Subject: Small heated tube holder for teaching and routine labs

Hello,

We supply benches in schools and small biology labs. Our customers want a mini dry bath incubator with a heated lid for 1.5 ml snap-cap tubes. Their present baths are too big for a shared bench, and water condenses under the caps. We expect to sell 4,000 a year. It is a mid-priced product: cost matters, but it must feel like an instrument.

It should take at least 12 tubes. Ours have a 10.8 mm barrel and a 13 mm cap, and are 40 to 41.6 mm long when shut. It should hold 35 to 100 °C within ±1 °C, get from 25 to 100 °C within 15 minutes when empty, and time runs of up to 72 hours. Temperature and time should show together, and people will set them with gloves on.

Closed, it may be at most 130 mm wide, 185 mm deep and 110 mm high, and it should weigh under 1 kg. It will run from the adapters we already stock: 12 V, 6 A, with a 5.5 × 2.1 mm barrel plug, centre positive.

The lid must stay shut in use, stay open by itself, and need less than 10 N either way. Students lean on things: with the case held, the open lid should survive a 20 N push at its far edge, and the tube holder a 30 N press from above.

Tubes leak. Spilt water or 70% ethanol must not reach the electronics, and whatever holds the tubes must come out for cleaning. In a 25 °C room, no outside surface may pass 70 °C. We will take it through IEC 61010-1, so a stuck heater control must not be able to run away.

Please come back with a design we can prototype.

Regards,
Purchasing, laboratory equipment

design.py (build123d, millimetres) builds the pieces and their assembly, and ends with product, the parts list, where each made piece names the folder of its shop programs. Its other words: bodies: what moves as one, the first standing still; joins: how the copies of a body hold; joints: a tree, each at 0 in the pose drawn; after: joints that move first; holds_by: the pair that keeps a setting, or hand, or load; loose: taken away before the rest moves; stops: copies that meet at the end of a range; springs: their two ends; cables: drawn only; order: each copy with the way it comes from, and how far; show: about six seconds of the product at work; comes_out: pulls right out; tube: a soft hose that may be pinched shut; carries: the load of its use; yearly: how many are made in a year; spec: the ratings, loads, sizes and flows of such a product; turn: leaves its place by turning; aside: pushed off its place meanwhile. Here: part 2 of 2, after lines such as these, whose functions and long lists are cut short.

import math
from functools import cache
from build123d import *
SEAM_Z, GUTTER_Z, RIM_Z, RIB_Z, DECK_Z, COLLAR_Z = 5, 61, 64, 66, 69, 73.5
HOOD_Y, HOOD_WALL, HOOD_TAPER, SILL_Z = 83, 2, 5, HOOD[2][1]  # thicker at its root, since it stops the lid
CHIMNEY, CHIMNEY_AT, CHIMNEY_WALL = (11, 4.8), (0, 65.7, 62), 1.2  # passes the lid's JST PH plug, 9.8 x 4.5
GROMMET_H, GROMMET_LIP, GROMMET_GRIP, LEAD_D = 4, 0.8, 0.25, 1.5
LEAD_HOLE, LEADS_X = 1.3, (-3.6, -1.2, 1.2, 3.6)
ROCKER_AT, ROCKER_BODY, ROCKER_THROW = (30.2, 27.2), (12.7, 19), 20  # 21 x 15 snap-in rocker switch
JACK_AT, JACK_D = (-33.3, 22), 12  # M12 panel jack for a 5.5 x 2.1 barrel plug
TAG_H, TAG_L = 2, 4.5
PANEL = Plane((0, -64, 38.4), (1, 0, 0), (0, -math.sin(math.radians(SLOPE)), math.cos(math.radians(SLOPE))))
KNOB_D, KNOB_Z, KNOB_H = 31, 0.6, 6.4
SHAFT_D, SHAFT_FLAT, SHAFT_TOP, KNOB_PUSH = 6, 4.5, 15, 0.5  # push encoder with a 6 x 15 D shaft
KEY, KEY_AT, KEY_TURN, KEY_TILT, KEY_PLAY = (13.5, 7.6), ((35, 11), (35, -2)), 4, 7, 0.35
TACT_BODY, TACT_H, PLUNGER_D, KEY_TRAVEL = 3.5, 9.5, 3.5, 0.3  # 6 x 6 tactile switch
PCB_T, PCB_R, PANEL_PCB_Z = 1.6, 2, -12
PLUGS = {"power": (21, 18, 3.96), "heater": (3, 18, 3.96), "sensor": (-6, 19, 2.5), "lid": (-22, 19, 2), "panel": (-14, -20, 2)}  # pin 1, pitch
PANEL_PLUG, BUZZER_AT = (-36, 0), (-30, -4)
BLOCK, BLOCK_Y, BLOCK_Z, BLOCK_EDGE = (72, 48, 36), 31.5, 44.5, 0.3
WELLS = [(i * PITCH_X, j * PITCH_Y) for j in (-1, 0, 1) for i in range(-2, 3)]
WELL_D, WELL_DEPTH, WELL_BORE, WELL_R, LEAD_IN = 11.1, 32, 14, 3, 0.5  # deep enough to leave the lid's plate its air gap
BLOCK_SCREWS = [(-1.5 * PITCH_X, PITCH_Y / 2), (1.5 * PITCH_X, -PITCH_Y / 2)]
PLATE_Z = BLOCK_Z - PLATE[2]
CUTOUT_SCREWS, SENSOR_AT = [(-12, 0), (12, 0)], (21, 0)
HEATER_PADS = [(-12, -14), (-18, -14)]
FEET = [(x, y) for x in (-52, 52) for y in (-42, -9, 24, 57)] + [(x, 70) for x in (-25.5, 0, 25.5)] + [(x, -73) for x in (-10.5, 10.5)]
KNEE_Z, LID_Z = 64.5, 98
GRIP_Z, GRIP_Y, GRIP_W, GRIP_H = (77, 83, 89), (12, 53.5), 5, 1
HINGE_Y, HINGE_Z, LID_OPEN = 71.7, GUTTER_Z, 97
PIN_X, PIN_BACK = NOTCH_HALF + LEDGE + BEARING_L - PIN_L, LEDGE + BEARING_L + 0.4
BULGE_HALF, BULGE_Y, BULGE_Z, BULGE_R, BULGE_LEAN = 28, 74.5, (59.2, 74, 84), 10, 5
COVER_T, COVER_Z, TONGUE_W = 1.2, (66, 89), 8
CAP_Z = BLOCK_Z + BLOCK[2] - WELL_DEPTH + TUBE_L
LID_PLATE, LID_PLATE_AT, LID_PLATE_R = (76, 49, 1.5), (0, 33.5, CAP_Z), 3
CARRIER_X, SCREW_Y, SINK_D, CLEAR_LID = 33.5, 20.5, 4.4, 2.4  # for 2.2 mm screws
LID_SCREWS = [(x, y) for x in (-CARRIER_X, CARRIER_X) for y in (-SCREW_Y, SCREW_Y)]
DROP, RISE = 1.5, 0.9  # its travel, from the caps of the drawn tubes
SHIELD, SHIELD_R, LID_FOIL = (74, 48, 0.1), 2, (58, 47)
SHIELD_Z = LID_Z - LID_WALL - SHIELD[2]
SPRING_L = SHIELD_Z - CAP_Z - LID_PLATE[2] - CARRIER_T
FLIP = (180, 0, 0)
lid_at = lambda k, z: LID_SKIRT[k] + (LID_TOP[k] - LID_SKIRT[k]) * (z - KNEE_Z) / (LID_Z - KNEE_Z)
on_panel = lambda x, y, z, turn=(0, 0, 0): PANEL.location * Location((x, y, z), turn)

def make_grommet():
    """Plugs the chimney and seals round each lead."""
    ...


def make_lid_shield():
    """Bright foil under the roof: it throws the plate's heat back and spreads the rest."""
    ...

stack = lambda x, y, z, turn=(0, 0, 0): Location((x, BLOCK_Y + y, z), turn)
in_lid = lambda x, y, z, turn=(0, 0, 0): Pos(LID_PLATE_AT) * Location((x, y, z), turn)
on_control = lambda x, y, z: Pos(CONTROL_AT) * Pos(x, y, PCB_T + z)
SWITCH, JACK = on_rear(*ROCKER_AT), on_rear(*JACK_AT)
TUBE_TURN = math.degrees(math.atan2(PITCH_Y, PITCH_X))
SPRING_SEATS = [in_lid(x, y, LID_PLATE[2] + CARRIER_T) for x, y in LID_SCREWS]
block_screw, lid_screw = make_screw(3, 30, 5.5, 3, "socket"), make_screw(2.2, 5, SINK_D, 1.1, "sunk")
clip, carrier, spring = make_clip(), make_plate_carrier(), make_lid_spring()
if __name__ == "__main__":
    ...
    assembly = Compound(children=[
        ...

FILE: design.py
        *[in_lid(x, 0, LID_PLATE[2]) * carrier for x in (-CARRIER_X, CARRIER_X)],  # Plate carrier
        *[seat * spring for seat in SPRING_SEATS],  # Lid spring
        Pos(*LID_PLATE_AT[:2], SHIELD_Z) * make_lid_shield(),  # Lid shield-1
        *[in_lid(x, y, 0, FLIP) * lid_screw for x, y in LID_SCREWS],  # Lid screw
        Pos(CHIMNEY_AT) * make_grommet(),  # Grommet-1
    ])

names = lambda piece, count: [f"{piece}-{k + 1}" for k in range(count)]
made = lambda name, material, finish, **more: {name: {"folder": name.lower().replace(" ", "_"), "material": material, "finish": finish, **more}}
bought = lambda name, what, **more: {name: {"bought": what, **more}}
thread = lambda male, d, pitch, start, end: {"male": male, "d": d, "pitch": pitch, "from": [0, 0, start], "to": [0, 0, end]}
ENCODER, TACT, ROCKER = "rotary encoder 12 mm, 20 detents, with push switch", "sealed tactile switch 6 x 6 x 9.5, 2.5 N", "rocker switch 21 x 15, 10 A, right-angle tags"
N, ABOVE, BELOW, INWARD, OUTWARD = PANEL.z_dir, [0, 0, 1], [0, 0, -1], [0, -1, 0], [0, 1, 0]
WHITE, KEYS, SCREWS = "#f4f4f4 plastic", ("program key", "run key"), ("left screw", "right screw")
PINS = list(zip(names("Hinge pin", 2), (-1, 1)))
UNSCREWED, BLOCK_LIFT = 10 * 360, COLLAR_Z - BLOCK_Z + 5
TUBE_AT, GRIP_AT = stack(*WELLS[0], CAP_Z - 1).position, [lid_at(0, GRIP_Z[1]) + GRIP_H, GRIP_Y[0] + 5, GRIP_Z[1]]
TAB_AT = (stack(*WELLS[0], CAP_Z - 1, (0, 0, TUBE_TURN)) * Pos(X=-8)).position
LID_FORCES = ["weight", ["Lid-1", "Housing-1"], *names("Lid spring", 4)]
OPENING = [[0, 0], [0.3, 3.1], [1.2, -1], [3.5, -0.2], [4, 0.4], [30, 0.25], [60, 0], [LID_OPEN, -0.3]]
SHUTTING = [[LID_OPEN, 0.3], [60, 0], [30, -0.25], [4, -0.4], [3.5, 0.2], [1.2, 0.9], [0.9, 4.8], [0.2, 0.5], [0, 1]]
put = lambda copies, way, travel: {"put": list(copies), "from": way, "travel": travel}
act = lambda what, joint, start, end, grip, at, by, curve: {
    "act": what, "joint": joint, "from": start, "to": end, "grip": grip, "at": at, "hold": "Housing-1", "by": by, "curve": curve, "source": "worked"}

# Leads, drawn without their plugs and service loops
lead = lambda colour, *through, d=1.8: {"d": d, "finish": f"{colour} rubber", "through": through}
fixed = lambda x, y, z, way: ["frame", [x, y, z], way]
on = lambda plane, x, y, z, way: ["frame", plane.from_local_coords((x, y, z)), way]
under = lambda x, y, depth, way: fixed(x, BLOCK_Y + y, PLATE_Z - depth, way)
plug = lambda name, k: ["frame", on_control(PLUGS[name][0] + k * PLUGS[name][2], PLUGS[name][1], 0).position, BELOW]


def lid_lead(k, x, colour):
    hole, (_, y, z) = LEADS_X[k], CHIMNEY_AT
    return lead(colour, ["hot plate", in_lid(x, LID_FOIL[1] / 2 - 4.5, LID_PLATE[2] + 1.2).position, OUTWARD],
                ["lid", [x, lid_at(2, COVER_Z[1]) - 0.8, COVER_Z[1]], [0, 0.2, -1]], ["lid", [x, 67.8, 78.5], [0, 0.7, -0.7]], ["lid", [x, BULGE_Y - 1.2, 68], BELOW],
                ["lid", [x, HINGE_Y + 0.5, HINGE_Z + 2], [0, -1, -0.3]], fixed(hole, y, z + 2, BELOW), fixed(hole, y, SILL_Z - 6, BELOW),
                fixed(2 * k - 21, 50, 8, INWARD), fixed(2 * k - 22, 6, 22, [0, -1, 0.5]), plug("lid", k), d=LEAD_D)


product = {
    "name": "Mini dry bath incubator with heated lid",
    "yearly": 4000,
    "pieces": {
        **made("Housing", "PC V0", WHITE),
        **made("Base", "PC V0", "black plastic"),
        **made("Window", "PC", "#050508 plastic"),  # smoked: black until the display lights behind it
        **made("Knob", "ABS", "#2343b0 plastic"),
        **made("Key", "ABS", WHITE),
        **made("Lid", "PC V0", WHITE, set=True),
        **made("Lead cover", "PC V0", WHITE),
        **made("Lid plate", "aluminium 5052-H32", "aluminium"),
        **made("Plate carrier", "PPS-GF40", "#6b5a3c plastic"),
        **made("Lid spring", "stainless steel 304", "stainless steel"),
        **made("Lid shield", "aluminium 1050-H14", "aluminium"),
        **made("Hinge pin", "stainless steel 420", "stainless steel"),
        **made("Grommet", "silicone", "white rubber"),
        **made("Block", "aluminium 6061-T6", "aluminium"),
        **made("Heat plate", "aluminium 6061-T6", "aluminium"),
        **made("Spacer", "PPS-GF40", "#6b5a3c plastic"),
        **made("Insulation", "felt", "white felt"),  # glass-fibre felt
        **made("Gasket", "silicone", "#b0482c rubber"),  # silicone sponge
        **made("Control board", "FR4", "green"),
        **made("Panel board", "FR4", "green"),
        **bought("Display", "LED display module 60 x 18, nine digits and icons, 5 V 0.4 W", finish="black plastic", inside="#3050ff plastic", grams=9),
        **bought("Encoder", ENCODER, finish="zinc steel", grams=3),
        **bought("Encoder shaft", ENCODER, finish="zinc steel", grams=1),
        **bought("Tactile switch", TACT, finish="black plastic", grams=0.3),
        **bought("Plunger", TACT, finish="black plastic", grams=0.1),
        **bought("Power switch", ROCKER, finish="black plastic", grams=4),
        **bought("Rocker", ROCKER, finish="black plastic", grams=1),
        **bought("Switch boot", "splash boot for a 21 x 15 rocker switch", finish="clear", material="silicone", grams=1),
        **bought("Jack", "DC panel jack 5.5 x 2.1, 7 A, M12 x 1, right-angle tags", finish="black plastic", grams=4, threads=[thread(True, JACK_D, 1, 0, -11)]),
        **bought("Jack nut", "panel nut M12 x 1", finish="zinc steel", grams=1, threads=[thread(False, JACK_D, 1, 0, -2.5)]),
        **bought("Block heater", "polyimide heating foil 12 V 48 W", finish="#c07818 plastic", material="polyimide", grams=3),
        **bought("Lid heater", "polyimide heating foil 12 V 12 W with thermistor and thermal fuse 133 C", finish="#c07818 plastic", material="polyimide", grams=3),
        **bought("Thermal cutout", "bimetal thermal cut-out 125 C 10 A, manual reset", finish="aluminium", grams=5),
        **bought("Block sensor", "NTC thermistor probe 100k, M3 stud", finish="brass", grams=2, threads=[thread(True, 3, 0.5, 0, 4.5)]),
        **bought("Label", "polycarbonate label 28 x 18 x 0.2, printed on its back: hold the case to move the lid, never lean on the lid", finish="#f0c000 plastic", material="PC", grams=0.1),
        **bought("Tube", "microcentrifuge tube 1.5 ml", finish="clear", material="PP", grams=1, prop=True),
        **bought("Foot", "FOOT 7x2.5", finish="black rubber"),
        **bought("Pin clip", "DIN6799 1.9", finish="stainless steel"),
        **bought("Insert", "INSERT M3x5"),
        **bought("Case screw", "TAPPING 2.9x9.5"),
        **bought("Board screw", "TAPPING 2.2x6.5"),
        **bought("Plate screw", "ISO7045 M3x30", finish="stainless steel"),
        **bought("Cutout screw", "ISO7045 M3x5"),
        **bought("Block screw", "ISO4762 M3x30", finish="blackened steel"),  # black-oxided stainless
        **bought("Lid screw", "countersunk screw for plastics 2.2 x 5", finish="stainless steel", grams=0.2, threads=[thread(True, 2.2, -1, -1.1, -5)]),
    },
    "bodies": {
        "frame": [],
        "lid": ["Lid-1", "Lead cover-1", "Lid shield-1", *names("Lid spring", 4), *names("Hinge pin", 2), *names("Pin clip", 2)],
        "hot plate": ["Lid plate-1", "Lid heater-1", *names("Plate carrier", 2), *names("Lid screw", 4)],
        "knob": ["Knob-1", "Encoder shaft-1"],
        "program key": ["Key-1", "Plunger-1"],
        "run key": ["Key-2", "Plunger-2"],
        "rocker": ["Rocker-1"],
        "block": ["Block-1", *names("Tube", len(WELLS))[1:]],
        **{name: [f"Block screw-{k + 1}"] for k, name in enumerate(SCREWS)},
        "tube": ["Tube-1"],
    },
    "joins": [
        *[[foot, "Base-1", "glue"] for foot in names("Foot", len(FEET))],
        *[[insert, "Base-1", "press"] for insert in names("Insert", 4)],  # knurled and melted in
        *[[part, "Panel board-1", "solder"] for part in ("Display-1", "Encoder-1", *names("Tactile switch", 2))],
        *[[key, plunger, "press"] for key, plunger in zip(names("Key", 2), names("Plunger", 2))],
        *[[clip, pin, "snap"] for clip, pin in zip(names("Pin clip", 2), names("Hinge pin", 2))],
        *[[tube, "Block-1", "rests"] for tube in names("Tube", len(WELLS)) if tube != "Tube-1"],
        ["Knob-1", "Encoder shaft-1", "press"],
        ["Window-1", "Housing-1", "glue"],  # a frame of double-sided tape
        ["Label-1", "Housing-1", "glue"],  # double-sided tape
        ["Power switch-1", "Housing-1", "snap"],
        ["Switch boot-1", "Power switch-1", "press"],  # stretched over the bezel and pressed through by the finger
        ["Grommet-1", "Housing-1", "press"],
        ["Block heater-1", "Heat plate-1", "glue"],
        ["Gasket-1", "Heat plate-1", "glue"],
        ["Lid heater-1", "Lid plate-1", "glue"],
        ["Lid shield-1", "Lid-1", "glue"],
        ["Lead cover-1", "Lid-1", "glue"],
    ],
    "joints": [
        {"name": "lid", "type": "hinge", "on": "frame", "moves": "lid", "at": [0, HINGE_Y, HINGE_Z], "axis": [-1, 0, 0], "range": [0, LID_OPEN], "holds_by": ["Lid-1", "Housing-1"]},
        {"name": "hot plate", "type": "slide", "on": "lid", "moves": "hot plate", "at": LID_PLATE_AT, "axis": ABOVE, "range": [-DROP, RISE], "after": {"lid": LID_OPEN}},
        {"name": "knob", "type": "turn-slide", "on": "frame", "moves": "knob", "at": PANEL.origin, "axis": -N, "range": {"slide": [0, KNOB_PUSH], "turn": [0, 360]},  # endless
         "holds_by": ["Encoder shaft-1", "Encoder-1"]},
        *[{"name": name, "type": "slide", "on": "frame", "moves": name, "at": on_panel(x, y, 0).position, "axis": -N, "range": [0, KEY_TRAVEL],
           "holds_by": [f"Plunger-{k + 1}", f"Tactile switch-{k + 1}"]} for k, (name, (x, y)) in enumerate(zip(KEYS, KEY_AT))],
        {"name": "power", "type": "hinge", "on": "frame", "moves": "rocker", "at": SWITCH.origin, "axis": [-1, 0, 0], "range": [0, ROCKER_THROW],
         "holds_by": ["Rocker-1", "Power switch-1"]},
        *[{"name": name, "type": "screw", "on": "frame", "moves": name, "at": stack(x, y, BLOCK_Z).position, "axis": ABOVE, "pitch": 0.5, "range": [0, UNSCREWED],
           "comes_out": True, "after": {"lid": LID_OPEN}} for name, (x, y) in zip(SCREWS, BLOCK_SCREWS)],
        {"name": "block", "type": "slide", "on": "frame", "moves": "block", "at": stack(0, 0, BLOCK_Z).position, "axis": ABOVE, "range": [0, BLOCK_LIFT],
         "comes_out": True, "holds_by": "hand", "after": {"lid": LID_OPEN, **dict.fromkeys(SCREWS, UNSCREWED)}},
        {"name": "tube", "type": "slide", "on": "block", "moves": "tube", "at": TUBE_AT, "axis": [0, 0, 1], "range": [0, 110], "loose": True, "after": {"lid": LID_OPEN}},
    ],
    "stops": [
        {"joint": "lid", "at": 0, "between": ["Lid-1", "Housing-1"]},
        {"joint": "lid", "at": LID_OPEN, "between": ["Lid-1", "Housing-1"]},
        {"joint": "hot plate", "at": -DROP, "between": ["Plate carrier-1", "Lid-1"]},
        {"joint": "hot plate", "at": RISE, "between": ["Plate carrier-1", "Lid shield-1"]},
    ],
    "springs": [{"copy": spring, "from": ["hot plate", seat.position], "to": ["lid", (seat * Pos(Z=SPRING_L)).position]} for spring, seat in zip(names("Lid spring", 4), SPRING_SEATS)],
    "cables": [
        # jack, switch, board
        lead("red", on(JACK, -TAG_L / 2, 0, -11 - TAG_H, [1, 0, 0]), on(SWITCH, TAG_L / 2, -3.5, -11 - TAG_H, [1, 0, 0])),
        lead("red", on(SWITCH, TAG_L / 2, 3.5, -11 - TAG_H, [-1, 0, 0]), fixed(19, 58, 20, [0, -1, -0.5]), fixed(22, 8, 23, [0, -1, 0.3]), plug("power", 0)),
        lead("black", on(JACK, -TAG_L / 2, -4, -11 - TAG_H, [1, 0, 0]), fixed(0, 40, 12, [0.6, -0.8, 0]), fixed(25, 6, 23, [0.3, -0.8, 0.4]), plug("power", 1)),
        # board, cut-out, heater, board
        lead("red", under(0, -14, 10, INWARD), plug("heater", 0)),
        lead("red", under(0, 14, 10, OUTWARD), under(-14, 12, 13, [-0.5, -0.9, 0]), under(*HEATER_PADS[1], 1.5, [0, 0, 1])),
        lead("black", under(*HEATER_PADS[0], 1.5, [0, 0, -1]), under(0, -24, 8, [0.8, -0.6, 0]), plug("heater", 2)),
        *[lead("white", under(SENSOR_AT[0] + k - 0.5, 0, 6, [0, 0, -1]), under(12 + k, -18, 16, [-0.6, -0.8, 0]), plug("sensor", k), d=0.9) for k in (0, 1)],
        # lid heater and its thermistor: down the spine, past the hinge's axis, through the grommet and a drip loop
        *[lid_lead(k, x, colour) for k, (x, colour) in enumerate(((-7, "red"), (-5.2, "black"), (5.2, "white"), (7, "white")))],
        # nine-core lead to the panel
        *[lead("grey", on(PANEL, PANEL_PLUG[0] + 2 * k, PANEL_PLUG[1], PANEL_PCB_Z - PCB_T, -N), fixed(2 * k - 25, -50, 20 + k / 4, [0.8, 0.5, 0.3]), plug("panel", k), d=0.9) for k in range(9)],
    ],
    "order": [
        {"put": ["Lid-1"]},
        put(["Lid shield-1"], BELOW, 40),
        put(names("Lid spring", 4), BELOW, 40),
        put(names("Plate carrier", 2), BELOW, 40),
        {"group": "hot plate", "steps": [{"put": ["Lid plate-1"]}, put(["Lid heater-1"], ABOVE, 10)]},
        put(["@hot plate"], BELOW, 40),
        put(names("Lid screw", 4), BELOW, 45),
        {"put": ["Lead cover-1"], "path": [[0, -0.5, -3], [0, -10, 0], [0, 0, -35]]},  # over the leads, which are laid in the open channel
        *[put([pin], [side, 0, 0], 45) for pin, side in PINS],
        {"group": "body", "steps": [
            {"put": ["Base-1"]},
            put(names("Foot", len(FEET)), BELOW, 5),
            put(names("Insert", 4), ABOVE, 40),
            put(["Control board-1"], ABOVE, 40),
            put(names("Board screw", 4), ABOVE, 40),
            put(names("Spacer", 4), ABOVE, 40),
            put(["Insulation-1"], ABOVE, 20),
            {"group": "heater", "steps": [
                {"put": ["Heat plate-1"]}, put(["Block heater-1"], BELOW, 10), put(["Thermal cutout-1", "Block sensor-1"], BELOW, 15),
                put(names("Cutout screw", 2), BELOW, 20), put(["Gasket-1"], ABOVE, 10)]},
            put(["@heater"], ABOVE, 30),
            put(names("Plate screw", 4), ABOVE, 40),
            {"group": "case", "steps": [
                {"put": ["Housing-1"]},
                {"group": "panel", "steps": [
                    {"put": ["Panel board-1"]}, put(["Display-1"], N, 15), put(["Encoder-1", "Encoder shaft-1"], N, 15),
                    *[put(pair, N, 15) for pair in zip(names("Tactile switch", 2), names("Plunger", 2))], put(names("Key", 2), N, 15)]},
                put(["@panel"], -N, 80), put(names("Board screw", 8)[4:], -N, 70), put(["Window-1"], ABOVE, 30), put(["Knob-1"], N, 20), put(["Label-1"], N, 10),
                put(["Jack-1"], JACK.z_dir, 30), {"put": ["Jack nut-1"], "path": [-16 * JACK.z_dir, [0, 0, -30]]},
                put(["Power switch-1", "Rocker-1"], OUTWARD, 30), put(["Switch boot-1"], OUTWARD, 15),
                put(["Grommet-1"], ABOVE, 25)]},  # it comes on the lid's leads, and follows their plug into the chimney
            put(["@case"], ABOVE, 50),
            put(names("Case screw", 4), BELOW, 60),
            put(["Block-1"], ABOVE, 40),
            put(names("Block screw", 2), ABOVE, 50),
            put(names("Tube", len(WELLS)), ABOVE, 40)]},
        # The pins stand back in the ears, then slide out by hand into their bearings, and are clipped through the slits.
        # On the line this is done, lid open, as soon as the grommet is in
        {**put(["@body"], BELOW, 40), "aside": {pin: [-side * PIN_BACK, 0, 0] for pin, side in PINS}},
        put(names("Pin clip", 2), OUTWARD, 15),
    ],
    "show": [
        {"move": {"lid": LID_OPEN, "hot plate": -DROP}, "seconds": 1.3},
        {"move": {"tube": WELL_DEPTH + 5}, "seconds": 0.7},
        {"move": {"tube": 0}, "seconds": 0.7},
        {"move": {"lid": 0, "hot plate": 0}, "seconds": 1.2},
        {"move": {"power": ROCKER_THROW}, "seconds": 0.2},
        {"light": True, "seconds": 0.4},
        {"move": {"knob.turn": 360}, "seconds": 1.1},
        {"move": {"run key": KEY_TRAVEL}, "seconds": 0.2},
        {"move": {"run key": 0}, "seconds": 0.2},
    ],
    "carries": [{"on": ["Block-1"], "newtons": 30}],
    "spec": {
        "size": [116, 164, LID_Z], "volts": 12, "watts": 60, "range_c": [25, 100],  # from 5 K over the room, as it doesn't cool
        "loads": [{"joint": "lid", "newtons": 20}],  # with the case held; left free, it tips first
        "hot": {"Block heater-1": 105, "Lid heater-1": 105},
        "mates": [["Block-1", "tube 1.5 hole"]], "wetted": ["Tube-1"], "meets": ["water", "ethanol"],
        "acts": [
            {"act": "plug in the adapter", "mate": "DC barrel plug 5.5 x 2.1", "from": 0, "to": 9, "grip": "Jack-1", "at": JACK.origin, "hold": "Housing-1",
             "by": ["the bought jack's contact leaf"], "curve": [[0, 0], [3, 8], [5, 6], [9, 7]], "source": "worked"},
            act("switch on", "power", 0, ROCKER_THROW, "Rocker-1", SWITCH.from_local_coords((0, -6, 4.6)), ["the bought switch's toggle spring"], [[0, 1], [8, 4], [12, -1], [ROCKER_THROW, 5]]),
            act("open the lid", "lid", 0, LID_OPEN, "Lid-1", GRIP_AT, LID_FORCES, OPENING),
            act("tube into hole", "tube", WELL_DEPTH + 5, 0, "Tube-1", TUBE_AT, ["weight"], [[WELL_DEPTH + 5, -0.01], [0, -0.01]]),
            act("shut the lid", "lid", LID_OPEN, 0, "Lid-1", [0, GRIP_Y[0], LID_Z], LID_FORCES, SHUTTING),
            *[act(f"key press: {name}", name, 0, KEY_TRAVEL, f"Key-{k + 1}", on_panel(*KEY_AT[k], -1).position, ["the bought switch's dome"],
                  [[0, 0.5], [0.15, 2.5], [0.25, 1.3], [KEY_TRAVEL, 3]]) for k, name in enumerate(KEYS)],
            act("knob detent", "knob.turn", 0, 18, "Knob-1", on_panel(KNOB_D / 2, 0, KNOB_Z + 3).position, ["the bought encoder's detent spring"], [[0, 3], [4.5, 12], [9, 3], [13.5, -6], [18, 3]]),
            act("push the knob", "knob.slide", 0, KNOB_PUSH, "Knob-1", on_panel(0, 0, KNOB_Z + KNOB_H).position, ["the bought encoder's dome"], [[0, 1], [0.3, 4], [0.4, 2.5], [KNOB_PUSH, 5]]),
            act("tube from hole", "tube", 0, WELL_DEPTH + 5, "Tube-1", TAB_AT, ["weight"], [[0, 0.02], [WELL_DEPTH + 5, 0.01]]),
            # after both screws are undone with a 2.5 mm hexagon key, about 300 N mm
            act("lift the block out", "block", 0, BLOCK_LIFT, "Block-1", stack(0, -BLOCK[1] / 2, BLOCK_Z + BLOCK[2] - 2).position, ["weight"], [[0, 2.6], [BLOCK_LIFT, 2.6]]),
        ],
    },
}
